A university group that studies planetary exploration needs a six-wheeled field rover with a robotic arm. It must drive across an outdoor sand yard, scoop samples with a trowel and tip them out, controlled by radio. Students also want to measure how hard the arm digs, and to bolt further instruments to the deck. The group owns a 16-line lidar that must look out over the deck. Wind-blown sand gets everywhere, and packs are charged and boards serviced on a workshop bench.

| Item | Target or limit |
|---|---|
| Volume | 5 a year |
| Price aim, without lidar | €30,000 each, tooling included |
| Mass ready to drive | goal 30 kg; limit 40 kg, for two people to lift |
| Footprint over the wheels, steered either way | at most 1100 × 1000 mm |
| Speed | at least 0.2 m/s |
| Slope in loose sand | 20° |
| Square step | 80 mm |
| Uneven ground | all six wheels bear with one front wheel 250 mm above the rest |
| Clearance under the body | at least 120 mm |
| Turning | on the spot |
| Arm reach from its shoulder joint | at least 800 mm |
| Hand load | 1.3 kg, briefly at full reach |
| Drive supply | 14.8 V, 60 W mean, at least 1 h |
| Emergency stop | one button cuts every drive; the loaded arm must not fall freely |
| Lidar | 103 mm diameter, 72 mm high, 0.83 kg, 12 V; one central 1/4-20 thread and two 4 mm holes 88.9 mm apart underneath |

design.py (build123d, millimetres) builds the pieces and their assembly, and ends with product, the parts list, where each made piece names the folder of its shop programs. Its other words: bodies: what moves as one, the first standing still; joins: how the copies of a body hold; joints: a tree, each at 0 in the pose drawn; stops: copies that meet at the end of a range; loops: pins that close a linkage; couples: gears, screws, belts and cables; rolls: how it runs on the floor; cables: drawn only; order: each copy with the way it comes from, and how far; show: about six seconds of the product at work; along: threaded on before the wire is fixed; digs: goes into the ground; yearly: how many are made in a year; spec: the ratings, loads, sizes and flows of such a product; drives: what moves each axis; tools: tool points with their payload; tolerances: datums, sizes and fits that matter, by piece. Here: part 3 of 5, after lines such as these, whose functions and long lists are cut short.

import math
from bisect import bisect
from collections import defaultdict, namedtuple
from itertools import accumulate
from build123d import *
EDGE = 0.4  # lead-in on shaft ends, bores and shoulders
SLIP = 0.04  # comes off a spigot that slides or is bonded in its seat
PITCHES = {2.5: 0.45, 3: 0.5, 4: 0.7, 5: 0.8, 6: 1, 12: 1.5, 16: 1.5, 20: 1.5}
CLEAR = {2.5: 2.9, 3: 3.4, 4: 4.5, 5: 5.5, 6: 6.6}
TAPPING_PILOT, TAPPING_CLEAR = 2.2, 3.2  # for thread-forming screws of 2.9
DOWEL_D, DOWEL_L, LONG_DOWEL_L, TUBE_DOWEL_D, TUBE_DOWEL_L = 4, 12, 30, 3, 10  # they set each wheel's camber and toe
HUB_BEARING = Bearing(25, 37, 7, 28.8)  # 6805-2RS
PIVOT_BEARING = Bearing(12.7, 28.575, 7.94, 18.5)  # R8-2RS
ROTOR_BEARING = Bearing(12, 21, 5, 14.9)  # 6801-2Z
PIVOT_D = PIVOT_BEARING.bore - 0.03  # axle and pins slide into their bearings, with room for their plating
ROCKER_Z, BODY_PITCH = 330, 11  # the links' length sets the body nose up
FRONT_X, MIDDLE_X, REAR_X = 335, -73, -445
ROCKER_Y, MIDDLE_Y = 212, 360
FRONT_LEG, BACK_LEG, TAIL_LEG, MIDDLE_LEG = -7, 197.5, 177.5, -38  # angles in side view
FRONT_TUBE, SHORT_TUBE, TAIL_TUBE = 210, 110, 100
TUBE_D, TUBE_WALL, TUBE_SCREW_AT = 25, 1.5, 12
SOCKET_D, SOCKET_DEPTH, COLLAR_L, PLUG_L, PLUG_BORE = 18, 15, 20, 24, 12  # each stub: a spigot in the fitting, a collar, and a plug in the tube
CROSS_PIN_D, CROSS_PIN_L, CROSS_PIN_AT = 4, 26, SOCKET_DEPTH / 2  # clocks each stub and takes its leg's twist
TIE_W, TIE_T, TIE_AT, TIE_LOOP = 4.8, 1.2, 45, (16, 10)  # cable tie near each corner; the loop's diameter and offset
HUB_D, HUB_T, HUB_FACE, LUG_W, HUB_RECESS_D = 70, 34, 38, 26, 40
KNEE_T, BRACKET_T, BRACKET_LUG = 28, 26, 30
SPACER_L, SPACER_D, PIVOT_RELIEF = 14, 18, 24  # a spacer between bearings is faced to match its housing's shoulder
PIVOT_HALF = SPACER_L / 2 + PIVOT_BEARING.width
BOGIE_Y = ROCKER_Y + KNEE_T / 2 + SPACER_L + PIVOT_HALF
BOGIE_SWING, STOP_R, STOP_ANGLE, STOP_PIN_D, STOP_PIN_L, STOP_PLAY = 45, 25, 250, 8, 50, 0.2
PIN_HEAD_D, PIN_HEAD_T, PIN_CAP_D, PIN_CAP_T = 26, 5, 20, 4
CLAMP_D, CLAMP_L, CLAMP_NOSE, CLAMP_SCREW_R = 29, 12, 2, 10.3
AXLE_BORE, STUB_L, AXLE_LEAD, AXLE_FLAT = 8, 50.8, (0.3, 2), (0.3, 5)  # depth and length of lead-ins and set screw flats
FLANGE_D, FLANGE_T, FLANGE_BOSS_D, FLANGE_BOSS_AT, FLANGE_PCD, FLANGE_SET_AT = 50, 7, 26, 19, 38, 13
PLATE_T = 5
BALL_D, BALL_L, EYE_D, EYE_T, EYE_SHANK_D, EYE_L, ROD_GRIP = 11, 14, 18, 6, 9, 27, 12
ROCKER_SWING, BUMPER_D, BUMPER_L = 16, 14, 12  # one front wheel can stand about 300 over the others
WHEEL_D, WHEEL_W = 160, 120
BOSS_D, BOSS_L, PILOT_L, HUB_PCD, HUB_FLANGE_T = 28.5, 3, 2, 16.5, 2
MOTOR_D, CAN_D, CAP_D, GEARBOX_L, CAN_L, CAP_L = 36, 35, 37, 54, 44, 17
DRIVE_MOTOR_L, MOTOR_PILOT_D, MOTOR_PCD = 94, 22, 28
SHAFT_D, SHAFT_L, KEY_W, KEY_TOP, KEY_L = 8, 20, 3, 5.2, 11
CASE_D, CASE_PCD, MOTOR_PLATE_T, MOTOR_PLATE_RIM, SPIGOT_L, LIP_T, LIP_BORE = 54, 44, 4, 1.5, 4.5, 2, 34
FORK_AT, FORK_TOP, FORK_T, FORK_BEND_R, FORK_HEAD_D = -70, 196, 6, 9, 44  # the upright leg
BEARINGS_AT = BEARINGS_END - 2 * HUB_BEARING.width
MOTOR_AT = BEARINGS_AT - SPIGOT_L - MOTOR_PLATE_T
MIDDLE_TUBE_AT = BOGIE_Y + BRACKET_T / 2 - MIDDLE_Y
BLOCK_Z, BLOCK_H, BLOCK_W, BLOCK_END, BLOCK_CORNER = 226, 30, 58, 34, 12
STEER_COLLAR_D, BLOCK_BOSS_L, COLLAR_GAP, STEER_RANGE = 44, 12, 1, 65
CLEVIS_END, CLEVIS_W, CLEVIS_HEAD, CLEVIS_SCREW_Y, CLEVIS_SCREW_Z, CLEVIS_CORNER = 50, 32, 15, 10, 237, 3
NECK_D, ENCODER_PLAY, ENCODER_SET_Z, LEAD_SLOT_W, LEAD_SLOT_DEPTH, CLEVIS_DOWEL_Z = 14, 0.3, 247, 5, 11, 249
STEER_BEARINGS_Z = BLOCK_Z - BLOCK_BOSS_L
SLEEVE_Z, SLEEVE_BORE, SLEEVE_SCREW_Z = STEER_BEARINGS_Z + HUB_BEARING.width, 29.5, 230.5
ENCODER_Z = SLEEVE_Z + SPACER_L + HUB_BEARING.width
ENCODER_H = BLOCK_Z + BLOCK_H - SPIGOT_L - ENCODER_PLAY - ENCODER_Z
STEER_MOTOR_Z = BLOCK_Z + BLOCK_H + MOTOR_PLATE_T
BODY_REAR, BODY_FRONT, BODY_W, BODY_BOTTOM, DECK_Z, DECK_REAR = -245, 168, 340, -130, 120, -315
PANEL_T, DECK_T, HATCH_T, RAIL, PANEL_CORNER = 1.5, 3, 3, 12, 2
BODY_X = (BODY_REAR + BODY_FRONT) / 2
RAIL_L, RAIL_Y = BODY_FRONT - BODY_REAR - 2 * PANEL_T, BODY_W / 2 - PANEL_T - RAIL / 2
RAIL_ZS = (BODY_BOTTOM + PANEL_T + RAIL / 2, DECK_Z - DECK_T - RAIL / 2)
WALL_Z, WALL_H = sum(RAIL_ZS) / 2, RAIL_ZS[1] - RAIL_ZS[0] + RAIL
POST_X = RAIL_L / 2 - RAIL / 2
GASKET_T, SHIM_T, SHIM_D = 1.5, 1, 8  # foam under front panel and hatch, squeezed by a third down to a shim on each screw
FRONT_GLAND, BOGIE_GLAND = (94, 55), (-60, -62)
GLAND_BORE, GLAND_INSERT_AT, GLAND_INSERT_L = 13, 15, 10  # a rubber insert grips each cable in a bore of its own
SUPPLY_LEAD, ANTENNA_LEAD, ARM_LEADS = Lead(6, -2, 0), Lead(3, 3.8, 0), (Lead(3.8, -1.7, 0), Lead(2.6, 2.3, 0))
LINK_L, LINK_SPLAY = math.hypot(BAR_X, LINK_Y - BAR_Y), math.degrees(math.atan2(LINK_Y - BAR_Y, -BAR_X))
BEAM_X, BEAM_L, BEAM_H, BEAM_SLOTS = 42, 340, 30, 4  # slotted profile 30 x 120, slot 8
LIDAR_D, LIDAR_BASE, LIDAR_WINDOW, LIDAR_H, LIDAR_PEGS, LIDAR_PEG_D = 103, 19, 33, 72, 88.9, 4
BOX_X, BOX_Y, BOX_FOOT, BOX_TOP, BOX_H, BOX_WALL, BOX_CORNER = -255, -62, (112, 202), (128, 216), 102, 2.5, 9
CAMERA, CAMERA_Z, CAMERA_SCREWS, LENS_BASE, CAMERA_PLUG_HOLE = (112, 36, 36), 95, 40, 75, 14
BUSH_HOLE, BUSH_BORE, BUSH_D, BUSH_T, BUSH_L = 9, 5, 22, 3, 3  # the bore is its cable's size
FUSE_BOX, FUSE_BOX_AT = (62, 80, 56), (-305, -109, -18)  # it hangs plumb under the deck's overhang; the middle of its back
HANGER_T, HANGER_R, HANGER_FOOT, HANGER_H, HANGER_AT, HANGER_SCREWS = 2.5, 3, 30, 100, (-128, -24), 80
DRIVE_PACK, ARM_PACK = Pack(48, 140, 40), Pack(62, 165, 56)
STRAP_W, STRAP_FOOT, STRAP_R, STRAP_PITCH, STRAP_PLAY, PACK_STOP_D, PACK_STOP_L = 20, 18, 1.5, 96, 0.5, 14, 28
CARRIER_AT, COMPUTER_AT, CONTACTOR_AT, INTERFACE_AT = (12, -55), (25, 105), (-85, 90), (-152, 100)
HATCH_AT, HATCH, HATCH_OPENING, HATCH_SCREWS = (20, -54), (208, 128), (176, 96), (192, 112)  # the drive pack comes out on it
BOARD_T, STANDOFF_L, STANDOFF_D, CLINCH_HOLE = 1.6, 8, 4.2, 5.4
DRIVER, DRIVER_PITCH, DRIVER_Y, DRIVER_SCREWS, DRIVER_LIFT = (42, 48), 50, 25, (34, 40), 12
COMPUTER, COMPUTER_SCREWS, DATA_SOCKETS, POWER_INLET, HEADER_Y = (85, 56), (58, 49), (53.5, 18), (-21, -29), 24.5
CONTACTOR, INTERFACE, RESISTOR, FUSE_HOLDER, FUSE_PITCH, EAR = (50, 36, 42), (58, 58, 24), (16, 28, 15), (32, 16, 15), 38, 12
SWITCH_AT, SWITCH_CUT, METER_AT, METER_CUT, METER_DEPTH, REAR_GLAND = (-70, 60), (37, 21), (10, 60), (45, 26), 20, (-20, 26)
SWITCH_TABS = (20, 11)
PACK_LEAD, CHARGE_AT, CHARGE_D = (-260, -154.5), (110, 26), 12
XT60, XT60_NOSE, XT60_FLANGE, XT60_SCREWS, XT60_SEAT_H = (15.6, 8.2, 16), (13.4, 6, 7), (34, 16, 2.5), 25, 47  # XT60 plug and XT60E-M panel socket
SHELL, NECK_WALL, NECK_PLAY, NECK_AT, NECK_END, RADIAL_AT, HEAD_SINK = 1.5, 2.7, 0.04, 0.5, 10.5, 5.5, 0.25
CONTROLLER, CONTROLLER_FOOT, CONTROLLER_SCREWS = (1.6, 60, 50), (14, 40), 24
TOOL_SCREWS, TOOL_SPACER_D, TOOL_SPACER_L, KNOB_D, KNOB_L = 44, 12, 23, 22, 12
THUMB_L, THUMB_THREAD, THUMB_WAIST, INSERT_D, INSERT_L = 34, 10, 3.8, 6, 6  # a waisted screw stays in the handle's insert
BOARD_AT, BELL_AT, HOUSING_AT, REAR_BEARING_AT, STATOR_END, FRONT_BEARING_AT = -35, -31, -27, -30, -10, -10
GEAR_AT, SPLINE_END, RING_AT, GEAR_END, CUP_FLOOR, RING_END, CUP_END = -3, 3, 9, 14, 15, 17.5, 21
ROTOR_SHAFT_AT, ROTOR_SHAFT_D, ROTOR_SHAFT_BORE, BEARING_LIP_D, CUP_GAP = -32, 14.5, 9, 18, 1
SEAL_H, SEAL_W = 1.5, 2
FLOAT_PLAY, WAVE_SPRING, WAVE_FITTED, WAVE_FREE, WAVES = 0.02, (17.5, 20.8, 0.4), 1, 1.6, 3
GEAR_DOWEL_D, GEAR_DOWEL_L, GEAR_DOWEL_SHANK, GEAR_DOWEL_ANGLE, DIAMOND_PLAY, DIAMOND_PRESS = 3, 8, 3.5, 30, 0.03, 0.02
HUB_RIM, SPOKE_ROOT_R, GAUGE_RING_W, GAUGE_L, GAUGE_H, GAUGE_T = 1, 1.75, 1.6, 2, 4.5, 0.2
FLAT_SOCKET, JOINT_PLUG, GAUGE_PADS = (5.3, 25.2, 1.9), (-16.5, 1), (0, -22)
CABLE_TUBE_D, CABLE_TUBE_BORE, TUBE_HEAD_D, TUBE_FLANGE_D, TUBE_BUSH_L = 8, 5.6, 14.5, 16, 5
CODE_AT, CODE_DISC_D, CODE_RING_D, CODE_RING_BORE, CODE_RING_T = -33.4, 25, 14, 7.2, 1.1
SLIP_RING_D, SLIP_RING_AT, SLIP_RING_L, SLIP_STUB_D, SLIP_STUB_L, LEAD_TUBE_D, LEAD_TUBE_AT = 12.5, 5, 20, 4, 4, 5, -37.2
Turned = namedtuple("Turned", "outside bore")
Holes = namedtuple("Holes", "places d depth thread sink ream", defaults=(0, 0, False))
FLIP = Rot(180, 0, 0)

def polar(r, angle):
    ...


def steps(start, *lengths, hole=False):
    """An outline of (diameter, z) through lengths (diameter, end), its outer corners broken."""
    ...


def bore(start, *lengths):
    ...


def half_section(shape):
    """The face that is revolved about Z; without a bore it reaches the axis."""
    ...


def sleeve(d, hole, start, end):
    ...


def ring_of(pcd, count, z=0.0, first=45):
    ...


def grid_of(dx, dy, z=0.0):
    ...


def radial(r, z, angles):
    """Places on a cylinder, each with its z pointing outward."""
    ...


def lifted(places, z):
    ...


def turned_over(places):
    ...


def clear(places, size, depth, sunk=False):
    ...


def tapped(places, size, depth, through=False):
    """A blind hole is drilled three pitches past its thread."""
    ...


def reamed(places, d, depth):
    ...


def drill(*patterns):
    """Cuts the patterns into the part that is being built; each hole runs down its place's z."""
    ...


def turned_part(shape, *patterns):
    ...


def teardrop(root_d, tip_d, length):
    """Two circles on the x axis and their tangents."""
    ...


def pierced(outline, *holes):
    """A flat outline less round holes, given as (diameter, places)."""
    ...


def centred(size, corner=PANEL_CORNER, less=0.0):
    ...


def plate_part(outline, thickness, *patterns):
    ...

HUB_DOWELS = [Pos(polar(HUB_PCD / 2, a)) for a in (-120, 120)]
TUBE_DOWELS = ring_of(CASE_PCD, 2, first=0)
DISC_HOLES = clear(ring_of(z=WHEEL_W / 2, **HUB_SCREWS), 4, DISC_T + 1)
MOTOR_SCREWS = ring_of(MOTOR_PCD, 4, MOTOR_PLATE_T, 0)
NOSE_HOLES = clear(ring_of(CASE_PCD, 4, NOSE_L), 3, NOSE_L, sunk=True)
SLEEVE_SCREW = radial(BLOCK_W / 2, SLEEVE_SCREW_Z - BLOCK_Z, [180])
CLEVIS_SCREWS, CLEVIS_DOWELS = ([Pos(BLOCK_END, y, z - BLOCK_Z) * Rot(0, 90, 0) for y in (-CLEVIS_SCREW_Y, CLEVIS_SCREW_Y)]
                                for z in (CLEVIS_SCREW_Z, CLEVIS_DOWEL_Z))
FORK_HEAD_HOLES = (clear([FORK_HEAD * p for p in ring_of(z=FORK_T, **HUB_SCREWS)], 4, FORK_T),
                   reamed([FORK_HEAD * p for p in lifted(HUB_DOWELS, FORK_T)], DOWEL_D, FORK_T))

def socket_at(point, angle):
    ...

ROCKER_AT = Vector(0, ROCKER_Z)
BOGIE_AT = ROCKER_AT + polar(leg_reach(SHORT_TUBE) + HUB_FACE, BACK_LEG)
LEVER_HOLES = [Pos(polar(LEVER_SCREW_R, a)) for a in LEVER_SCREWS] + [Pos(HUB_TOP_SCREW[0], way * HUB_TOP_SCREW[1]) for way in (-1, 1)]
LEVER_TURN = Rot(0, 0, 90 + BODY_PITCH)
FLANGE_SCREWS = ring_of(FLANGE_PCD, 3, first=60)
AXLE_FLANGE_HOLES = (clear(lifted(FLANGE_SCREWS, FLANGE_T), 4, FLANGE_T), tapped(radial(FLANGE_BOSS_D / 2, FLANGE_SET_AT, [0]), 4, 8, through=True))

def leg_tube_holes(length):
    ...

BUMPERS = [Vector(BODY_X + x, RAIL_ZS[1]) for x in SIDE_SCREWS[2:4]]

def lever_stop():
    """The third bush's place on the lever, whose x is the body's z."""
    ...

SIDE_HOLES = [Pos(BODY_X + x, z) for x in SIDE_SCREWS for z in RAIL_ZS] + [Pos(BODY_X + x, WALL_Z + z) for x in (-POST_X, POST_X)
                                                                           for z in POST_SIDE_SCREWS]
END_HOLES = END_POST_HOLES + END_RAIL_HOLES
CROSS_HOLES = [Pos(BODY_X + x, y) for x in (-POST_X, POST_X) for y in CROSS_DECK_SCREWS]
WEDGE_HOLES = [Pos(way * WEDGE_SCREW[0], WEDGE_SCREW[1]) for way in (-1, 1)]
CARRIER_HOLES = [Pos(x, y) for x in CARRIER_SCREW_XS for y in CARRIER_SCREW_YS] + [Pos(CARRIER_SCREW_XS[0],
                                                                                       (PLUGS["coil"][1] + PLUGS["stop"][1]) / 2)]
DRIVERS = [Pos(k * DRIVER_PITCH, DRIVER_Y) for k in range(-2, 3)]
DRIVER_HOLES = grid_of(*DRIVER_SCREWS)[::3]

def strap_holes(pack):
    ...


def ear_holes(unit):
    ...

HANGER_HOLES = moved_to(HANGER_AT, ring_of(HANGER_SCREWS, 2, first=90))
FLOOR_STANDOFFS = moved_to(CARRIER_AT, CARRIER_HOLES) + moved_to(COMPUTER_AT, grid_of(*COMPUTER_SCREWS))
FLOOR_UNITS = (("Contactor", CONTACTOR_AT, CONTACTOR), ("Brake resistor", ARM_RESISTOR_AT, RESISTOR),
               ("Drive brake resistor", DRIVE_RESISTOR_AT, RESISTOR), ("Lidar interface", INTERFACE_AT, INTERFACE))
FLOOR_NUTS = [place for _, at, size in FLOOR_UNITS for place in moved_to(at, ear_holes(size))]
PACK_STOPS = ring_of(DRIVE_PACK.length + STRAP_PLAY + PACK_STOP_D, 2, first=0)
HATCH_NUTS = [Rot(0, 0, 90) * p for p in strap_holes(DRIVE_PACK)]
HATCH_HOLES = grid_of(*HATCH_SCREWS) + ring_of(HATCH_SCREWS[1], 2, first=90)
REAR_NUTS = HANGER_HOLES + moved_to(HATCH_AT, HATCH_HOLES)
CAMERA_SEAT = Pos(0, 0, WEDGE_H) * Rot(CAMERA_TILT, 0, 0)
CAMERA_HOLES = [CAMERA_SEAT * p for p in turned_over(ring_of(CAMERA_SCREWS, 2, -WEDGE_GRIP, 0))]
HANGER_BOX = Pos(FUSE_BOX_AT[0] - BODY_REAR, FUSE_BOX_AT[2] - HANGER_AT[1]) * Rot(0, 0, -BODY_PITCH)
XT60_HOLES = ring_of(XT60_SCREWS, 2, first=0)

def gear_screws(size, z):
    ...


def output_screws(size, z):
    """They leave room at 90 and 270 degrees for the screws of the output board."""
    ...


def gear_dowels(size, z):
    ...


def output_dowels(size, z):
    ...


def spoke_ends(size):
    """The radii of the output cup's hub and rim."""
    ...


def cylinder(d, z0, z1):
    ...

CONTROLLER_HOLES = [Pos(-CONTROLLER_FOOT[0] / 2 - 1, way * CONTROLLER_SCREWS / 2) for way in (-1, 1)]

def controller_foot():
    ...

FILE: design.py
# ================================================================ bought parts
HEADS = {"ISO4762": {2.5: 4.5, 3: 5.5, 4: 7, 5: 8.5, 6: 10}, "ISO7380": {2.5: 4.7, 3: 5.7, 4: 7.6, 5: 9.5}}
KEYS = {2.5: 2, 3: 2.5, 4: 3, 5: 4, 6: 5}
KINDS = {"Cap": "ISO4762", "Button": "ISO7380", "Countersunk": "ISO10642", "Set": "ISO4026"}
ON_FACE = (Align.CENTER, Align.CENTER, Align.MIN)
UNDER_FACE = (Align.CENTER, Align.CENTER, Align.MAX)


def thread(d, start, end, male=False, pitch=None):
    return {"male": male, "d": d, "pitch": pitch or PITCHES[d], "from": list(start), "to": list(end)}


def threads_of(pattern):
    return [thread(pattern.d, p.position, (p * Pos(0, 0, -pattern.thread)).position) for p in pattern.places]


def make_screw(kind, d, length):
    head = HEADS.get(KINDS[kind], {}).get(d, 2.24 * d)
    top = {"Cap": [(d, 0), (head, 0), (head, 0.9 * d), (head - 0.2 * d, d)],
           "Button": [(d, 0), (head, 0), (head, 0.08 * d), (0.91 * head, 0.22 * d), (0.68 * head, 0.42 * d), (0.41 * head, 0.55 * d)],
           "Countersunk": [(d, (d - head) / 2), (head, 0)], "Set": [(d, 0)]}[kind]
    with BuildPart() as part:
        revolve(half_section(Turned([(0.78 * d, -length), (d, 0.11 * d - length), *top], None)), Axis.Z)
        with BuildSketch(Plane.XY.offset(top[-1][1])):
            RegularPolygon((KEYS[d] if kind == "Cap" else 0.6 * d) / 2, 6, major_radius=False)
        extrude(amount=-0.35 * d, mode=Mode.SUBTRACT)
    return part.part


def make_stack(*lengths, start=0.0, hole=0.0):
    """A bought round part of plain steps (diameter, end)."""
    return turned_part(Turned(steps(start, *lengths), hole and [(hole, start), (hole, lengths[-1][1])]))


def make_diamond_pin(d, length, shank):
    """A round shank to press in, and a head that is relieved to two lands on y."""
    with BuildPart() as part:
        Cylinder((d + DIAMOND_PRESS) / 2, shank, align=(Align.CENTER, Align.CENTER, Align.MIN))
        with BuildSketch(Plane.XY.offset(shank)):
            Polygon((0.39 * d, 0), (0, 0.68 * d), (-0.39 * d, 0), (0, -0.68 * d), align=None)
            Circle((d - DIAMOND_PLAY) / 2, mode=Mode.INTERSECT)
        extrude(amount=length - shank)
    return part.part


def make_nut(flats, height, d):
    with BuildPart() as part:
        with BuildSketch():
            RegularPolygon(flats / 2, 6, major_radius=False)
            Circle(d / 2, mode=Mode.SUBTRACT)
        extrude(amount=height)
    return part.part


def make_inner_ring(b):
    return turned_part(Turned([(b.ring, 0), (b.ring, b.width)], bore(0, (b.bore, b.width))))


def make_outer_ring(b):
    return turned_part(Turned(steps(0, (b.d, b.width)), [(b.ring + 0.5, 0), (b.ring + 0.5, 0.3), (b.ring + 0.1, 0.3), (b.ring + 0.1, b.width - 0.3),
                                                         (b.ring + 0.5, b.width - 0.3), (b.ring + 0.5, b.width)]))


MOTOR_FACE_HOLES = tapped(ring_of(MOTOR_PCD, 4, first=0), 3, 6)
MOTOR_BUSH_L = 12


def make_gearmotor(*lengths):
    """From its rear end to the face at z = 0; the shaft runs in the bush."""
    with BuildPart() as part:
        revolve(half_section(Turned(steps(*lengths, (MOTOR_D, 0), (MOTOR_PILOT_D - SLIP, 2)), None)), Axis.Z)
        add([cylinder(SHAFT_D + 0.06, -MOTOR_BUSH_L, 2), cylinder(MOTOR_PILOT_D, -MOTOR_BUSH_L - 4.1, -MOTOR_BUSH_L)], mode=Mode.SUBTRACT)
        drill(MOTOR_FACE_HOLES)
    return part.part


def make_motor_shaft():
    with BuildPart() as part:
        revolve(half_section(Turned(steps(-MOTOR_BUSH_L - 4.05, (MOTOR_PILOT_D - 1, -MOTOR_BUSH_L - 0.05), (SHAFT_D - SLIP / 2, SHAFT_L)),
                                    None)), Axis.Z)
        with Locations((0, 0, SHAFT_L - 1)):
            Box(KEY_TOP, KEY_W - SLIP / 2, KEY_L, align=(Align.MIN, Align.CENTER, Align.MAX))
    return part.part


def make_steering_encoder():
    """Its lead's moulded boot fills the block's slot, and rises beside the motor plate."""
    top, end, rise = BLOCK_Z + BLOCK_H - ENCODER_Z, BLOCK_END - 0.1, HUB_BEARING.d / 2 + 0.2
    floor = top - LEAD_SLOT_DEPTH + 0.1
    with BuildPart() as part:
        with BuildSketch(Plane.XZ):
            Polygon((LIP_BORE / 2 + 0.2, floor), (end, floor), (end, top - 0.1), (rise, top - 0.1), (rise, ENCODER_H), (LIP_BORE / 2 + 0.2, ENCODER_H),
                    align=None)
        extrude(amount=LEAD_SLOT_W / 2 - 0.05, both=True)
        revolve(half_section(Turned(steps(0, (HUB_BEARING.d - SLIP, ENCODER_H)), bore(0, (LIP_BORE, HUB_FLANGE_T + 1), (NECK_D + 6.1, ENCODER_H)))),
                Axis.Z)
    return part.part


CLAMP_PINCH = Pos(CLAMP_SCREW_R, 4, (CLAMP_NOSE + CLAMP_L) / 2) * Rot(-90, 0, 0)
CLAMP_THREAD = tapped([CLAMP_PINCH * Pos(0, 0, -4.5)], 3, 10, through=True)


def make_clamp_collar():
    with BuildPart() as part:
        revolve(half_section(Turned(steps(0, (SPACER_D, CLAMP_NOSE), (CLAMP_D, CLAMP_L)), bore(0, (PIVOT_BEARING.bore, CLAMP_L)))), Axis.Z)
        Box(CLAMP_D, 1, CLAMP_L, align=(Align.MIN, Align.CENTER, Align.MIN), mode=Mode.SUBTRACT)
        with Locations(CLAMP_PINCH):
            Cylinder(3, CLAMP_D, align=ON_FACE, mode=Mode.SUBTRACT)
            Cylinder(CLEAR[3] / 2, 4, align=UNDER_FACE, mode=Mode.SUBTRACT)
        drill(CLAMP_THREAD)
    return part.part


ROD_END_THREAD = tapped([Pos(EYE_L, 0, 0) * Rot(0, 90, 0)], 5, ROD_GRIP + 2)
ROD_L = math.floor(LINK_L) - 2 * (EYE_L - ROD_GRIP)


def make_rod_end():
    with BuildPart() as part:
        Cylinder(EYE_D / 2, EYE_T)
        with Locations(ROD_END_THREAD.places[0]):
            Cylinder(EYE_SHANK_D / 2, EYE_L - EYE_D / 2 + 0.5, align=UNDER_FACE)
        Sphere(BALL_D / 2 + 0.03, mode=Mode.SUBTRACT)
        drill(ROD_END_THREAD)
    return part.part


def make_rod_ball():
    with BuildPart() as part:
        Sphere(BALL_D / 2)
        Cylinder(3.6, BALL_L)
        Cylinder(2.55, BALL_L, mode=Mode.SUBTRACT)
    return part.part


def make_gland(d, flats, length, hole):
    with BuildPart() as part:
        revolve(half_section(Turned([(d, -8), (d, 5.5), (1.12 * flats, 5.5), (1.12 * flats, length - 5), (d, length)],
                                    [(hole, -8), (hole, length)])), Axis.Z)
        with BuildSketch():
            RegularPolygon(flats / 2, 6, major_radius=False)
            Circle(hole / 2, mode=Mode.SUBTRACT)
        extrude(amount=3.5)
    return part.part


def make_gland_insert(*leads):
    with BuildPart() as part:
        Cylinder(GLAND_BORE / 2, GLAND_INSERT_L)
        drill(*[Holes([Pos(lead.x, lead.y, GLAND_INSERT_L / 2)], lead.d, GLAND_INSERT_L) for lead in leads])
    return part.part

def make_cable_sleeve():
    length = BEAM_H + DECK_T + 1
    return turned_part(Turned(steps(-length, (BUSH_HOLE, 0), (BUSH_D, BUSH_T)), None),
                       *[Holes([Pos(lead.x, lead.y, BUSH_T)], lead.d, length + BUSH_T) for lead in ARM_LEADS])


def make_pack_socket():
    with BuildPart() as part:
        extrude(pierced(centred(XT60_FLANGE, 3), (TAPPING_CLEAR, XT60_HOLES)), XT60_FLANGE[2])
        extrude(centred(XT60, 1), XT60_FLANGE[2] - XT60[2])
        extrude(Pos(0, 0, XT60_FLANGE[2]) * centred(XT60_NOSE, 1), -XT60_NOSE[2], mode=Mode.SUBTRACT)
    return part.part


def make_pack_plug():
    with BuildPart() as part:
        extrude(centred(XT60, 1), XT60[2] - XT60_NOSE[2])
        extrude(centred(XT60_NOSE, 1), -XT60_NOSE[2])
    return part.part


def make_cable_tie():
    loop_d, offset = TIE_LOOP
    with BuildPart() as part:
        extrude(teardrop(TUBE_D + 2 * TIE_T, loop_d + 2 * TIE_T, offset), TIE_W / 2, both=True)
        extrude(teardrop(TUBE_D, loop_d, offset), TIE_W, both=True, mode=Mode.SUBTRACT)
    return part.part


def make_slot_nut():
    """Its top bears under the lips of a slot."""
    with BuildPart() as part:
        with BuildSketch(Plane.XZ):
            Polygon((-7.8, 0), (-7.8, -2.4), (-5, -5), (5, -5), (7.8, -2.4), (7.8, 0), align=None)
        extrude(amount=8, both=True)
        Cylinder(2.5, 12, mode=Mode.SUBTRACT)
    return part.part


def make_pack(pack):
    with BuildPart() as part:
        Box(*pack, align=ON_FACE)
        fillet(part.edges().filter_by(Axis.Y), 4)
    return part.part


def make_eared_box(size):
    with BuildPart() as part:
        extrude(centred(size, 3), size[2])
        extrude(pierced(centred((2 * EAR, size[1] + 2 * EAR), 4), (CLEAR[4], ear_holes(size))), 3)
    return part.part


DRIVER_THREADS = tapped(turned_over(DRIVER_HOLES), 3, 8)


def make_motor_driver():
    with BuildPart() as part:
        with Locations(*DRIVER_HOLES):
            Cylinder(2.75, DRIVER_LIFT, align=ON_FACE)
        extrude(Pos(0, 0, DRIVER_LIFT) * centred(DRIVER), BOARD_T)
        with Locations((0, 0, DRIVER_LIFT + BOARD_T)):
            with Locations((0, 18)):
                Box(32, 8, 10, align=ON_FACE)
            with GridLocations(9, 9, 4, 2):
                Box(6, 6, 2, align=ON_FACE)
            with Locations((0, -17)):
                Cylinder(4, 10, align=ON_FACE)
        drill(DRIVER_THREADS)
    return part.part


def make_computer():
    with BuildPart() as part:
        extrude(pierced(Pos(10, 0) * centred(COMPUTER, 3), (2.7, grid_of(*COMPUTER_SCREWS))), BOARD_T)
        with Locations((0, 0, BOARD_T)):
            with Locations(*[(DATA_SOCKETS[0], k * DATA_SOCKETS[1]) for k in (-1, 0, 1)]):  # network and USB sockets
                Box(19, 15, 15, align=(Align.MAX, Align.CENTER, Align.MIN))
            with Locations(POWER_INLET):  # USB-C
                Box(9, 7.5, 3.2, align=(Align.CENTER, Align.MIN, Align.MIN))
            with Locations((0, HEADER_Y)):  # 40-way header
                Box(50.8, 5, 8.5, align=ON_FACE)
            Box(15, 15, 7, align=ON_FACE)
    return part.part


def make_main_switch():
    with BuildPart() as part:
        Box(*SWITCH_CUT, METER_DEPTH, align=UNDER_FACE)
        Box(SWITCH_CUT[0] + 4, SWITCH_CUT[1] + 4, 2, align=ON_FACE)
        with Locations(*grid_of(*SWITCH_TABS)):
            Box(1.2, 8, METER_DEPTH + 10, align=UNDER_FACE)
        with BuildSketch(Plane.XZ):
            Polygon((-16, 2), (16, 2), (16, 8), (-16, 3), align=None)
        extrude(amount=8, both=True)
    return part.part


def make_battery_meter():
    with BuildPart() as part:
        Box(*METER_CUT, METER_DEPTH, align=UNDER_FACE)
        Box(METER_CUT[0] + 3, METER_CUT[1] + 3, 2, align=ON_FACE)
    return part.part


def make_fuse_holder():
    return plate_part(centred(FUSE_HOLDER, 3), FUSE_HOLDER[2])


def make_charge_socket(d):
    """With its cap on."""
    return make_stack((d, 0), (d + 6, 3), (d + 4, 12), start=-13)


def make_stop_button():
    with BuildPart() as part:
        revolve(half_section(Turned([(21, -42), (21, -14), (22, -14), (22, 0), (30, 0), (30, 8), (18, 8), (18, 16), (40, 16), (40, 23), (30, 28),
                                     (12, 30)], None)), Axis.Z)
    return part.part


CAMERA_THREADS = tapped(turned_over([Pos(x, 0) for x in (-CAMERA_SCREWS / 2, CAMERA_SCREWS / 2)]), 3, 8)


def make_camera():
    with BuildPart() as part:
        extrude(centred(CAMERA, 9), CAMERA[2])
        with Locations(*ring_of(LENS_BASE, 2, CAMERA[2], 0)):
            Cone(7, 10, 3, align=UNDER_FACE, mode=Mode.SUBTRACT)
        drill(CAMERA_THREADS)
    return part.part


def make_lidar_base():
    return turned_part(sleeve(LIDAR_D, None, 0, LIDAR_BASE), Holes([FLIP], 6.35, 8),
                       Holes(turned_over(ring_of(LIDAR_PEGS, 2, first=90)), LIDAR_PEG_D, 5.5))


def make_lidar_cap():
    with BuildPart() as part:
        add(cylinder(LIDAR_D, LIDAR_BASE + LIDAR_WINDOW, LIDAR_H))
        fillet(part.edges().sort_by(Axis.Z)[-1], 4)
    return part.part


def make_controller():
    with BuildPart() as part:
        Box(*CONTROLLER, align=ON_FACE)
        extrude(pierced(controller_foot(), (CLEAR[3], CONTROLLER_HOLES)), BOARD_T, dir=(0, 0, 1))
        with Locations((4, 0, CONTROLLER[2] / 2)):
            with GridLocations(0, 24, 1, 2):
                Box(7, 18, 30)
    return part.part


def make_stator(size):
    """Twelve wound teeth in a ring."""
    with BuildPart() as part:
        revolve(half_section(sleeve(size.stator_d, size.rotor_d + 0.6, STATOR_END - size.stator_l, STATOR_END)), Axis.Z)
        with Locations((0, 0, STATOR_END)):
            with PolarLocations(size.rotor_d / 2, 12):
                Box((size.stator_d - size.rotor_d) / 2 - 3, 1.2, size.stator_l, align=(Align.MIN, Align.CENTER, Align.MAX), mode=Mode.SUBTRACT)
    return part.part


def make_rotor(size):
    return make_stack((size.rotor_d, STATOR_END - 0.5), start=STATOR_END - size.stator_l + 0.5, hole=ROTOR_SHAFT_D)


def make_circular_spline(size):
    return turned_part(sleeve(size.gear_d - SLIP, size.flex_d + 0.2, GEAR_AT, SPLINE_END),
                       clear(gear_screws(size, SPLINE_END), 2.5, SPLINE_END - GEAR_AT),
                       reamed(gear_dowels(size, SPLINE_END), GEAR_DOWEL_D, SPLINE_END - GEAR_AT))


def roller_track(d):
    mid = (RING_AT + GEAR_END) / 2
    return [(d, mid - 1.5), (d + 3, mid), (d, mid + 1.5)]


def make_roller_outer(size):
    d = size.ring_d + 0.1
    with BuildPart() as part:
        revolve(half_section(Turned(steps(SPLINE_END, (size.gear_d - SLIP, GEAR_END)), [(d, SPLINE_END), *roller_track(d), (d, GEAR_END)])), Axis.Z)
        with Locations(*gear_screws(size, GEAR_END)):
            CounterBoreHole(CLEAR[2.5] / 2, 2.4, 2.5, GEAR_END - SPLINE_END)
    return part.part


def output_threads(size):
    return tapped(output_screws(size, RING_END), 3, 6)


def make_roller_inner(size):
    d = size.ring_d - SLIP
    return turned_part(Turned([(d, RING_AT), *roller_track(d), (d, RING_END - EDGE), (d - 2 * EDGE, RING_END)],
                              bore(RING_AT, (TUBE_HEAD_D, RING_END))), output_threads(size),
                       reamed(output_dowels(size, RING_END), size.dowel_d, GEAR_DOWEL_L - (CUP_END - RING_END) + 1))


def make_flexspline(size):
    start, floor = GEAR_AT + 0.5, RING_AT - 1.5
    return turned_part(Turned([(size.flex_d, start), (size.flex_d, RING_AT)],
                              [(size.flex_d - 1.2, start), (size.flex_d - 1.2, floor), (TUBE_HEAD_D + 1, floor), (TUBE_HEAD_D + 1, RING_AT)]))


def make_wave_generator(size):
    with BuildPart() as part:
        with BuildSketch(Plane.XY.offset(GEAR_AT + 0.5)):
            Ellipse(size.flex_d / 2 - 0.7, size.flex_d / 2 - 1.3)
            Circle((ROTOR_BEARING.bore + SLIP / 2) / 2, mode=Mode.SUBTRACT)
        extrude(amount=SPLINE_END - GEAR_AT - 0.5)
    return part.part


def make_joint_seal(size):
    """Pressed into the output cup; its lip runs on the circular spline's ground rim."""
    d, lip, end = size.gear_d + 2 * SEAL_H, size.gear_d - 0.4, NECK_AT + SEAL_W
    return turned_part(Turned([(d, NECK_AT), (d, end)], [(lip, NECK_AT), (lip, NECK_AT + 0.6), (size.gear_d + CUP_GAP, end)]))


def gauge_ring_d(size):
    return 2 * (spoke_ends(size)[1] + GAUGE_RING_W)


def make_gauge_ring(size):
    """A foil ring on the cup's rim. Two tails run in along opposite spokes, and fold a gauge down on each flank near the hub."""
    hub, rim = spoke_ends(size)
    start = hub + SPOKE_ROOT_R
    with BuildPart() as part:
        with BuildSketch():
            Circle(gauge_ring_d(size) / 2)
            Circle(rim, mode=Mode.SUBTRACT)
            with PolarLocations(start, 2, 90):
                Rectangle(rim - start + 0.5, size.spoke_w + 2 * GAUGE_T, align=(Align.MIN, Align.CENTER))
        extrude(amount=GAUGE_T)
        with BuildSketch():
            with GridLocations(size.spoke_w + GAUGE_T, 2 * start + GAUGE_L, 2, 2):
                Rectangle(GAUGE_T, GAUGE_L)
        extrude(amount=-GAUGE_H)
    return part.part


def make_wave_spring():
    """Its crests stand as they do before it is fitted."""
    inside, outside, thick = WAVE_SPRING
    rise = (WAVE_FREE - thick) / 2
    rims = [Edge.make_spline([polar(d / 2, a) + (0, 0, rise * math.cos(math.radians(WAVES * a)) - thick / 2) for a in range(0, 360, 15)], periodic=True)
            for d in (inside, outside)]
    with BuildPart() as part:
        add(Solid.extrude(Face.make_surface_from_curves(*rims), (0, 0, thick)))
    return part.part


def make_output_socket():
    return plate_part(centred(FLAT_SOCKET, 0.5), FLAT_SOCKET[2])


def make_motor_encoder():
    """A reflective disc on the rotor shaft, against the rear bearing; the output's magnet ring runs inside it."""
    hole, back = ROTOR_BEARING.bore + SLIP / 2, BELL_AT - 0.3
    return turned_part(Turned([(CODE_DISC_D, CODE_AT), (CODE_DISC_D, back), (ROTOR_SHAFT_D, back), (ROTOR_SHAFT_D, REAR_BEARING_AT)],
                              [(CODE_RING_D + 2, CODE_AT), (CODE_RING_D + 2, ROTOR_SHAFT_AT), (hole, ROTOR_SHAFT_AT), (hole, REAR_BEARING_AT)]))


def make_slip_ring():
    return turned_part(sleeve(SLIP_RING_D, None, SLIP_RING_AT, SLIP_RING_AT + SLIP_RING_L),
                       Holes([Pos(0, 0, SLIP_RING_AT) * FLIP], SLIP_STUB_D + 0.06, SLIP_RING_L / 2 + 0.1))


def make_slip_ring_rotor():
    return make_stack((SLIP_STUB_D - SLIP, SLIP_RING_AT + SLIP_RING_L / 2), start=SLIP_RING_AT - SLIP_STUB_L)


def make_thumb_screw():
    return make_stack((5, THUMB_THREAD - THUMB_L), (THUMB_WAIST, 0), (TOOL_SPACER_D, 4), (KNOB_D, 4 + KNOB_L), start=-THUMB_L)


def make_tapping_screw():
    return turned_part(Turned([(0.6, -9.5), (2.9, -7.2), (2.9, 0), (5.5, 0), (5.5, 1.4), (3.6, 2.4)], None))


# ================================================================ assembly
PLACES, BODIES, JOINS, ORDER, SCREWS = defaultdict(list), defaultdict(list, body=[]), [], [], {}
JOINTS, LOOPS, COUPLES, STOPS, DRIVES, WHEELS, TIES = [], [], [], [], [], [], {}
UP, DOWN = (0, 0, 1), (0, 0, -1)
BODY = Pos(0, 0, ROCKER_Z) * Rot(0, -BODY_PITCH, 0)
SIDES = {-1: "right", 1: "left"}


def point(place, *at):
    return [round(v, 3) for v in (place * Pos(*at or (0, 0, 0))).position]


def heading(place, way=UP):
    return [round(v, 6) for v in (place * Pos(*way)).position - place.position]


def join(kind, copy, *others):
    JOINS.extend([copy, other, kind] for other in others)


def hinge(name, on, moves, place, limits=None, **more):
    JOINTS.append({"name": name, "type": "hinge", "on": on, "moves": moves, "at": point(place), "axis": heading(place),
                   **({"range": limits} if limits else {}), **more})


class Bench:
    """Pieces that are put together in turn, on one body unless another is named; each comes in along its place's z."""

    def __init__(self, name, body):
        self.name, self.body, self.steps = name, body, []

    def step(self, copies, place, way, travel):
        self.steps.append({"put": copies, **({"from": heading(place, way), "travel": travel} if self.steps else {})})

    def copy(self, piece, place, body=None):
        PLACES[piece].append(place)
        BODIES[body or self.body].append(name := f"{piece}-{len(PLACES[piece])}")
        return name

    def put(self, piece, place, way=UP, travel=60, body=None):
        return self.put_all(piece, [place], way, travel, body)[0]

    def put_all(self, piece, places, way=UP, travel=60, body=None):
        self.step(copies := [self.copy(piece, place, body) for place in places], places[0], way, travel)
        return copies

    def unit(self, place, parts, way=UP, travel=60):
        """The parts (piece, body) of one bought unit."""
        self.step(copies := [self.copy(piece, place, body) for piece, body in parts], place, way, travel)
        return copies

    def bearing(self, kind, place, inner, outer, way=UP, travel=60):
        return self.unit(place, [(f"{kind} bearing inner ring", inner), (f"{kind} bearing outer ring", outer)], way, travel)

    def screws(self, kind, d, length, frame, places, body=None, travel=0):
        SCREWS[piece := f"{kind} screw M{d}x{length}"] = (kind, d, length)
        ways = defaultdict(list)
        for place in places:
            ways[tuple(round(v, 3) + 0 for v in heading(frame * place))].append(frame * place)
        return [copy for group in ways.values() for copy in self.put_all(piece, group, UP, travel or length + 10, body)]

    def reach_in(self, place, *moves):
        """The last step also needs these moves to be out in the open."""
        step = self.steps[-1]
        way, travel = step.pop("from"), step.pop("travel")
        step["path"] = [[round(v * travel, 3) for v in way], *[heading(place, move) for move in moves]]

    def fit(self, other, place, way=UP, travel=80):
        ORDER.append({"group": other.name, "steps": other.steps})
        self.step(["@" + other.name], place, way, travel)


def motor_on_plate(name, face, fixed, turning, cases):
    """A gearmotor screwed to its plate; face has its z along the shaft."""
    bench = Bench(name + " motor", fixed)
    *case, shaft = bench.unit(face, [*[(piece, fixed) for piece in cases], (cases[0].split()[0] + " motor shaft", turning)])
    bench.put("Motor plate", face)
    bench.screws("Button", 3, 8, face, MOTOR_SCREWS)
    return bench, [case[0], shaft]


def hub_in_bearings(name, piece, seat, fixed, turning, count):
    bench = Bench(name + " hub", turning)
    hub = bench.put(piece, seat)
    rings = [bench.bearing("Hub", seat * Pos(0, 0, k * HUB_BEARING.width), turning, fixed) for k in range(count)]
    join("press", hub, *[inner for inner, _ in rings])
    return bench, hub, [outer for _, outer in rings]


def wheel_frame(x, y):
    """z outward along the axle, y up."""
    return Pos(x, y, WHEEL_D / 2) * Rot(0, 0, 180 * (y > 0)) * Rot(90, 0, 0)


def fit_wheel(leg, name, frame, carrier, tube, start, wall, screw):
    """A drive in its tube, screwed to the fork or bracket, and its wheel."""
    name, at = name + " wheel", lambda z: frame * Pos(0, 0, z)
    drive, motor = motor_on_plate(name, at(MOTOR_AT), carrier, name, ["Drive gearmotor"])
    housing_tube = drive.put(tube, at(start), DOWN, 130)
    join("press", housing_tube, *drive.put_all("Tube dowel", [at(start - TUBE_DOWEL_L / 2) * p for p in TUBE_DOWELS], DOWN, 20))
    hub, _, outers = hub_in_bearings(name, "Wheel hub", at(BEARINGS_AT), carrier, name, 2)
    drive.fit(hub, frame)
    join("press", drive.put("Bearing nose", at(BEARINGS_AT - SPIGOT_L)), *outers)
    drive.screws("Countersunk", 3, 30, at(BEARINGS_AT - SPIGOT_L), NOSE_HOLES.places)
    leg.fit(drive, frame, travel=150)
    leg.screws("Cap", 3, screw, at(start - wall), turned_over(ring_of(CASE_PCD, 4)), carrier)
    leg.put("Motor gland", at(start - wall) * FLIP, travel=25, body=carrier)
    wheel = Bench(name, name)
    disc = wheel.put("Spoke disc", frame)
    drum = wheel.put("Drum", at(-WHEEL_W / 2), DOWN)
    tyre = wheel.put("Tyre", at(-WHEEL_W / 2), DOWN, 140)
    join("weld", drum, disc)  # TIG stitches at the spokes' ends
    join("glue", tyre, drum)
    leg.fit(wheel, frame, travel=140)
    leg.screws("Button", 4, 16, frame, DISC_HOLES.places, name)
    hinge(name, carrier, name, Pos(frame.position) * Rot(-90, 0, 0))
    DRIVES.append({"joint": name, "by": motor, "rated": 3, "peak": 8, "speed": 180})
    WHEELS.append([name, tyre])


def corner_frame(x, y):
    """On the floor under a steering axis, x toward the leg."""
    return Pos(x, y, 0) * Rot(0, 0, 180 * (x > 0))


def steering_unit(name, x, y, leg, clevis_piece):
    fork, frame, wheel = name + " fork", corner_frame(x, y), wheel_frame(x, y)
    at = lambda z: frame * Pos(0, 0, z)
    hanging = lambda z: Pos(x, y, z) * Rot(0, 0, 180 * (y > 0)) * FLIP
    bench = Bench(name + " corner", leg)
    block = bench.put("Steering block", at(BLOCK_Z))
    join("glue", block, bench.put("Steering sleeve", at(SLEEVE_Z)))
    bench.screws("Button", 3, 14, at(BLOCK_Z), SLEEVE_SCREW)
    spindles, spindle, outers = hub_in_bearings(name + " steering", "Steering spindle", hanging(ENCODER_Z), leg, fork, 1)
    bench.fit(spindles, frame)
    bench.put("Steering spacer", at(SLEEVE_Z), DOWN, body=fork)
    inner, outer = bench.bearing("Hub", at(STEER_BEARINGS_Z), fork, leg, DOWN)
    _, rotor = bench.unit(at(ENCODER_Z), [("Steering encoder", leg), ("Steering encoder rotor", fork)])
    bench.screws("Set", 3, 10, frame, radial((HUB_BEARING.d - SLIP) / 2 + 10, ENCODER_SET_Z, [180]))  # keeps the encoder from turning
    join("press", block, *outers, outer)
    join("press", spindle, inner)
    join("glue", spindle, rotor)
    motors, motor = motor_on_plate(name + " steering", hanging(STEER_MOTOR_Z), leg, fork,
                                   ["Steering gearbox", "Steering motor can", "Steering motor cap"])
    bench.fit(motors, frame)
    bench.screws("Cap", 3, 10, at(STEER_MOTOR_Z), ring_of(CASE_PCD, 4))
    collar = hanging(FORK_TOP) * FLIP
    join("press", spindle, *bench.put_all("Long dowel", [collar * p for p in lifted(HUB_DOWELS, -FORK_T)], DOWN, body=fork))
    bench.put("Steering collar", collar, DOWN, body=fork)
    bench.put("Fork", wheel * Pos(0, 0, FORK_AT - FORK_T), (0, -1, 0), 30, fork)
    bench.screws("Cap", 4, 30, wheel * Pos(0, 0, FORK_AT - FORK_T), FORK_HEAD_HOLES[0].places, fork)
    for piece, place in zip(("Dowel", "Diamond dowel"), lifted(CLEVIS_DOWELS, -DOWEL_L / 2)):
        join("press", block, bench.put(piece, at(BLOCK_Z) * place * Rot(0, 0, 90), travel=20))
    fitting = bench.put(clevis_piece, at(BLOCK_Z) * Rot(90, 0, 0), (1, 0, 0))
    bench.screws("Cap", 5, 25, at(BLOCK_Z), lifted(CLEVIS_SCREWS, CLEVIS_END - BLOCK_END))
    hinge(name + " steering", leg, fork, Pos(x, y, (STEER_BEARINGS_Z + ENCODER_Z) / 2), [-STEER_RANGE, STEER_RANGE])
    DRIVES.append({"joint": name + " steering", "by": motor, "rated": 5, "peak": 10, "speed": 60})
    fit_wheel(bench, name, wheel, fork, "Corner drive tube", FORK_AT, FORK_T, 12)
    return bench, fitting


def side_frame(at, y):
    """In side view at that y; z points to the rover's right."""
    return Pos(at.X, y, at.Y) * Rot(90, 0, 0)


def fit_tube_end(bench, fitting, place):
    end = bench.put("Tube end", place)
    join("glue", fitting, end)
    join("press", bench.put("Spring pin", place * radial(-CROSS_PIN_L / 2, -CROSS_PIN_AT, [0])[0], travel=40), fitting, end)
    return end


def fit_leg(bench, hub, frame, angle, tube, length, far, fitting):
    """A tube on two bonded and pinned ends, from a hub to the fitting on the far bench. Gives the tube and its frame, x outward."""
    side = math.copysign(1, frame.position.Y)
    start = frame * socket_at(polar(HUB_FACE, angle), angle) * Rot(0, 0, 180 * (side < 0))
    ends = [fit_tube_end(bench, hub, start), fit_tube_end(far, fitting, start * Pos(0, 0, 2 * COLLAR_L + length) * FLIP)]
    pipe = bench.put(tube, start * Pos(0, 0, COLLAR_L))
    bench.fit(far, start, travel=50)
    bench.screws("Button", 4, 6, start * Pos(0, 0, COLLAR_L), leg_tube_holes(length).places)
    join("glue", pipe, *ends)
    return pipe, start * Pos(0, 0, COLLAR_L)


def fit_corner_leg(bench, hub, frame, angle, tube, length, name, x, clevis_piece):
    """A leg with its steering unit, and the tie that takes the pull off that corner's three cables."""
    pipe, start = fit_leg(bench, hub, frame, angle, tube, length, *steering_unit(name, x, frame.position.Y, bench.body, clevis_piece))
    TIES[name] = start * Pos(0, 0, length - TIE_AT) * Rot(0, 0, 180)
    bench.steps.append({"put": [tie := bench.copy("Cable tie", TIES[name])], "in_place": "tied"})
    join("tie", tie, pipe)


def hub_with_bearings(name, piece, frame, fixed):
    bench = Bench(name, name)
    hub = bench.put(piece, frame)
    rings = [bench.bearing("Pivot", frame * Pos(0, 0, -PIVOT_HALF), fixed, name, DOWN)]
    spacer = bench.put("Pivot spacer", frame * Pos(0, 0, -SPACER_L / 2), body=fixed)
    rings.append(bench.bearing("Pivot", frame * Pos(0, 0, SPACER_L / 2), fixed, name))
    join("press", hub, *[outer for _, outer in rings])
    return bench, hub


def fit_clamp(bench, place, shaft):
    join("clamp", bench.put("Clamp collar", place, travel=30, body="body"), shaft)
    bench.screws("Cap", 3, 10, place, [CLAMP_PINCH], "body")


def outward(at, y):
    """On a pivot's axis at that y, z pointing away from the body."""
    return Pos(at.X, y, at.Y) * Rot(-math.copysign(90, y), 0, 0)


def fit_suspension(rover, s, axle):
    side = SIDES[s]
    rocker_name, bogie_name = side + " rocker", side + " bogie"
    frame, bogie_frame = side_frame(ROCKER_AT, s * ROCKER_Y), side_frame(BOGIE_AT, s * BOGIE_Y)
    # Rockers, bogies, bar and links swing freely and the ground under the wheels places them
    hinge(rocker_name, "body", rocker_name, frame, ROCKER_RANGES[s], holds_by="load")
    hinge(bogie_name, rocker_name, bogie_name, bogie_frame, [-BOGIE_SWING, BOGIE_SWING], holds_by="load")

    bogie, hub = hub_with_bearings(bogie_name, "Bogie hub", bogie_frame, rocker_name)
    pin = bogie.put("Stop pin", outward(BOGIE_AT + polar(STOP_R, STOP_ANGLE), s * (BOGIE_Y + HUB_T / 2 - 4)) * FLIP)
    join("glue", pin, hub)
    fit_corner_leg(bogie, hub, bogie_frame, TAIL_LEG, "Tail tube", TAIL_TUBE, side + " rear", REAR_X, "Rear clevis")
    middle = Bench(side + " middle leg", bogie_name)
    bracket = middle.put("Middle bracket", side_frame(Vector(MIDDLE_X, WHEEL_D / 2), s * BOGIE_Y))
    fit_leg(bogie, hub, bogie_frame, MIDDLE_LEG, "Short tube", SHORT_TUBE, middle, bracket)
    fit_wheel(bogie, side + " middle", wheel_frame(MIDDLE_X, s * MIDDLE_Y), bogie_name, "Middle drive tube", MIDDLE_TUBE_AT, BRACKET_T, 35)

    rocker, hub = hub_with_bearings(rocker_name, "Rocker hub", frame, "body")
    rocker.put("Rocker lever", frame * LEVER_TURN * Pos(0, 0, s * (HUB_T + PLATE_T) / 2 - PLATE_T / 2), (0, 0, s))
    rocker.screws("Button", 4, 40, frame * LEVER_TURN * Rot(180 * (s > 0), 0, 0), lifted(LEVER_HOLES, HUB_T / 2))
    if s > 0:
        peg = rocker.put("Stop bush", place := frame * LEVER_TURN * lever_stop() * Pos(0, 0, HUB_T / 2 + PLATE_T), travel=20)
        rocker.screws("Button", 4, 16, place, [Pos(0, 0, BUMPER_L)])
        STOPS.extend({"joint": rocker_name, "at": way * ROCKER_SWING, "between": [peg, f"Stop bush-{k}"]} for k, way in ((1, 1), (2, -1)))
    fit_link(rocker, s)
    fit_corner_leg(rocker, hub, frame, FRONT_LEG, "Front tube", FRONT_TUBE, side + " front", FRONT_X, "Front clevis")
    back = Bench(side + " knee", rocker_name)
    fitting = back.put("Knee", side_frame(BOGIE_AT, s * ROCKER_Y))
    fit_leg(rocker, hub, frame, BACK_LEG, "Short tube", SHORT_TUBE, back, fitting)
    pivot = lambda y: outward(BOGIE_AT, s * y)
    rocker.put("Pivot spacer", pivot(ROCKER_Y + KNEE_T / 2))
    rocker.fit(bogie, pivot(BOGIE_Y), travel=200)
    rocker.put("Bogie pin", pivot(BOGIE_Y + PIVOT_HALF), travel=90)
    rocker.put("Pin cap", pivot(ROCKER_Y - KNEE_T / 2) * FLIP, travel=20)
    rocker.screws("Cap", 6, 20, pivot(ROCKER_Y - KNEE_T / 2) * FLIP, [Pos(0, 0, PIN_CAP_T)])
    STOPS.extend({"joint": bogie_name, "at": at, "between": [pin, fitting]} for at in (-BOGIE_SWING, BOGIE_SWING))

    rover.fit(rocker, outward(ROCKER_AT, s), travel=150)
    fit_clamp(rover, outward(ROCKER_AT, s * (ROCKER_Y + PIVOT_HALF)), axle)


def fit_flange(bench, place):
    bench.put("Axle flange", place, travel=90)
    bench.screws("Button", 4, 12, place, AXLE_FLANGE_HOLES[0].places)


def lock_flange(bench, place):
    bench.screws("Set", 4, 6, place, radial(PIVOT_D / 2 - AXLE_FLAT[0] + 6, FLANGE_SET_AT, [0]))


def fit_gland(bench, place, insert, over=False):
    gland = bench.put("Wall gland", place, travel=30)
    bench.put("Gland nut", place * Pos(0, 0, -PANEL_T) * FLIP, travel=20)
    join("press", gland, bench.put(insert, place * Pos(0, 0, GLAND_INSERT_AT) * Rot(180 * over, 0, 0), DOWN if over else UP, 30))


def fit_gasket(bench, sheet, piece, face, screws):
    """Stuck on the sheet's inner face, from which z points; each shim is stuck in a hole of the foam."""
    join("glue", sheet, bench.put(piece, face, travel=20), *bench.put_all("Shim", [face * p for p in screws], travel=10))


def fit_cross_rails(bench, z, way):
    bench.put_all("Cross rail", [BODY * Pos(BODY_X + x, 0, z) * Rot(0, 0, 90) for x in (-POST_X, POST_X)], way, 30)


def clinch_nuts(bench, sheet, places):
    join("press", sheet, *bench.put_all("Clinch nut", places, travel=10))


FLOOR = BODY * Pos(0, 0, BODY_BOTTOM + PANEL_T)
DECK = BODY * Pos(0, 0, DECK_Z)
FRONT_WALL = BODY * Pos(BODY_FRONT + SHIM_T, 0, 0) * Rot(0, 90, 0) * Rot(0, 0, 90)
REAR_WALL = BODY * Pos(BODY_REAR + PANEL_T, 0, 0) * Rot(0, 90, 0) * Rot(0, 0, 90)
CARRIER_FRAME = FLOOR * Pos(*CARRIER_AT, STANDOFF_L - PANEL_T)
HATCH_FRAME = REAR_WALL * Pos(*HATCH_AT, -PANEL_T - SHIM_T)
DRIVE_PACK_FRAME = HATCH_FRAME * Rot(0, 0, 90)
HANGER = BODY * Pos(BODY_REAR, FUSE_BOX_AT[1], HANGER_AT[1]) * Rot(90, 0, 0)
BOX = DECK * Pos(BOX_X, BOX_Y, 0)
ARM_PACK_FRAME = BOX * Pos(0, 0, BOX_WALL)
BEAM_TOP = DECK * Pos(BEAM_X, 0, BEAM_H)


def on_side(s, x=0, z=0):
    """On a side panel's outer face, z pointing outward."""
    return BODY * Pos(x, s * BODY_W / 2, z) * Rot(-90 * s, 0, 0)


def on_rear(at):
    return REAR_WALL * Pos(*at, -PANEL_T) * FLIP


def side_wall(s):
    bench = Bench(SIDES[s] + " wall", "body")
    plane = BODY * Pos(0, s * (BODY_W - PANEL_T) / 2 + PANEL_T / 2, 0) * Rot(90, 0, 0)
    clinch_nuts(bench, bench.put("Side panel", plane), [on_side(s) * p for p in turned_over(lifted(FLANGE_SCREWS, -PANEL_T))])
    for piece, z in zip(("Bottom rail", "Top rail"), RAIL_ZS):
        bench.put(piece, BODY * Pos(BODY_X, s * RAIL_Y, z), (0, -s, 0), 30)
    bench.put_all("Corner post", [BODY * Pos(BODY_X + x, s * RAIL_Y, WALL_Z) * Rot(0, 90, 0) for x in (-POST_X, POST_X)], (0, -s, 0), 30)
    bench.screws("Button", 4, 10, Pos(), [on_side(s, p.position.X, p.position.Y) for p in SIDE_HOLES if s < 0 or p.position not in BUMPERS])
    if s > 0:
        bench.put_all("Stop bush", stops := [on_side(s, at.X, at.Y) for at in BUMPERS], travel=20)
        bench.screws("Button", 4, 25, Pos(), lifted(stops, BUMPER_L))
    for at, insert in ((FRONT_GLAND, "Front gland insert"), (BOGIE_GLAND, "Bogie gland insert")):
        fit_gland(bench, on_side(s, *at), insert, s > 0)
    return bench


def fit_straps(bench, pack, piece, place, length):
    bench.put_all(piece, [place * Pos(0, y, 0) for y in (-STRAP_PITCH / 2, STRAP_PITCH / 2)], travel=120)
    bench.screws("Button", 4, length, place, lifted(strap_holes(pack), PANEL_T))

def electronics_floor():
    bench = Bench("floor", "body")
    sheet = bench.put("Floor", FLOOR * Pos(0, 0, -PANEL_T))
    under = [FLOOR * p for p in lifted(FLOOR_STANDOFFS, -PANEL_T)]
    join("press", sheet, *bench.put_all("Standoff M3", under[:-4], DOWN, 20), *bench.put_all("Standoff M2.5", under[-4:], DOWN, 20))
    clinch_nuts(bench, sheet, [FLOOR * p for p in turned_over(lifted(FLOOR_NUTS, -PANEL_T))])
    fit_cross_rails(bench, RAIL_ZS[0], UP)
    bench.screws("Button", 4, 10, FLOOR, turned_over(lifted(CROSS_HOLES, -PANEL_T)))
    board = Bench("carrier", "body")
    board.put("Carrier board", CARRIER_FRAME)
    board.put_all("Motor driver", [CARRIER_FRAME * p for p in lifted(DRIVERS, BOARD_T)])
    board.screws("Button", 3, 8, CARRIER_FRAME, turned_over([d * p for d in DRIVERS for p in DRIVER_HOLES]))
    bench.fit(board, FLOOR)
    bench.screws("Button", 3, 8, CARRIER_FRAME, lifted(CARRIER_HOLES, BOARD_T))
    bench.put("Computer", place := FLOOR * Pos(*COMPUTER_AT, STANDOFF_L - PANEL_T))
    bench.screws("Cap", 2.5, 6, place, grid_of(*COMPUTER_SCREWS, BOARD_T))
    for piece, at, size in FLOOR_UNITS:
        bench.put(piece, FLOOR * Pos(*at))
        bench.screws("Button", 4, 8, FLOOR * Pos(*at), lifted(ear_holes(size), 3))
    return bench


def battery_hatch():
    bench = Bench("hatch", "body")
    sheet = bench.put("Battery hatch", HATCH_FRAME * Pos(0, 0, -HATCH_T))
    clinch_nuts(bench, sheet, [HATCH_FRAME * p for p in turned_over(lifted(HATCH_NUTS, -HATCH_T))])
    fit_gasket(bench, sheet, "Hatch gasket", HATCH_FRAME, HATCH_HOLES)
    bench.screws("Cap", 5, 40, HATCH_FRAME, turned_over(lifted(PACK_STOPS, -HATCH_T)))
    for piece, z in (("Stop post", 0), ("Lock nut", PACK_STOP_L)):
        bench.put_all(piece, [HATCH_FRAME * p for p in lifted(PACK_STOPS, z)])
    pack = bench.put("Drive pack", DRIVE_PACK_FRAME)
    fit_straps(bench, DRIVE_PACK, "Drive pack strap", DRIVE_PACK_FRAME, 8)
    for piece, way in (("Main fuse", 1), ("Charge fuse", -1)):
        join("glue", pack, bench.put(piece, DRIVE_PACK_FRAME * Pos(0, way * FUSE_PITCH / 2, DRIVE_PACK.height)))
    return bench


def front_wall():
    bench, camera, place = Bench("front wall", "body"), Bench("camera", "body"), FRONT_WALL * Pos(0, CAMERA_Z)
    camera.put("Camera wedge", place)
    camera.put("Stereo camera", place * CAMERA_SEAT)
    camera.screws("Button", 3, 8, place, CAMERA_HOLES, travel=40)
    sheet = bench.put("Front panel", FRONT_WALL * Pos(0, 0, -PANEL_T))
    fit_gasket(bench, sheet, "Front gasket", FRONT_WALL * Pos(0, 0, -PANEL_T) * Rot(0, 180, 0), END_HOLES)
    bench.fit(camera, place)
    bench.put_all("Tapping screw", [place * p for p in turned_over(lifted(WEDGE_HOLES, -PANEL_T))], travel=20)
    return bench


def rear_wall():
    bench = Bench("rear wall", "body")
    sheet = bench.put("Rear panel", REAR_WALL * Pos(0, 0, -PANEL_T))
    clinch_nuts(bench, sheet, [REAR_WALL * p for p in REAR_NUTS])
    join("press", sheet, bench.put("Main switch", on_rear(SWITCH_AT)), bench.put("Battery meter", on_rear(METER_AT)))
    bench.put("Drive charge socket", on_rear(CHARGE_AT), travel=40)
    bench.put("Charge socket nut", REAR_WALL * Pos(*CHARGE_AT), travel=40)
    fit_gland(bench, on_rear(REAR_GLAND), "Rear gland insert")
    return bench


def fit_fuse_box(rover):
    bench = Bench("hanger", "body")
    clinch_nuts(bench, bench.put("Box hanger", HANGER), [HANGER * HANGER_BOX * p for p in turned_over(lifted(ear_holes(FUSE_BOX), -HANGER_T))])
    rover.fit(bench, REAR_WALL, DOWN)
    rover.screws("Button", 4, 8, REAR_WALL, turned_over(lifted(HANGER_HOLES, -PANEL_T - HANGER_T)))
    rover.put("Fuse box", HANGER * HANGER_BOX)
    rover.screws("Button", 4, 10, HANGER * HANGER_BOX, lifted(ear_holes(FUSE_BOX), 3), travel=70)
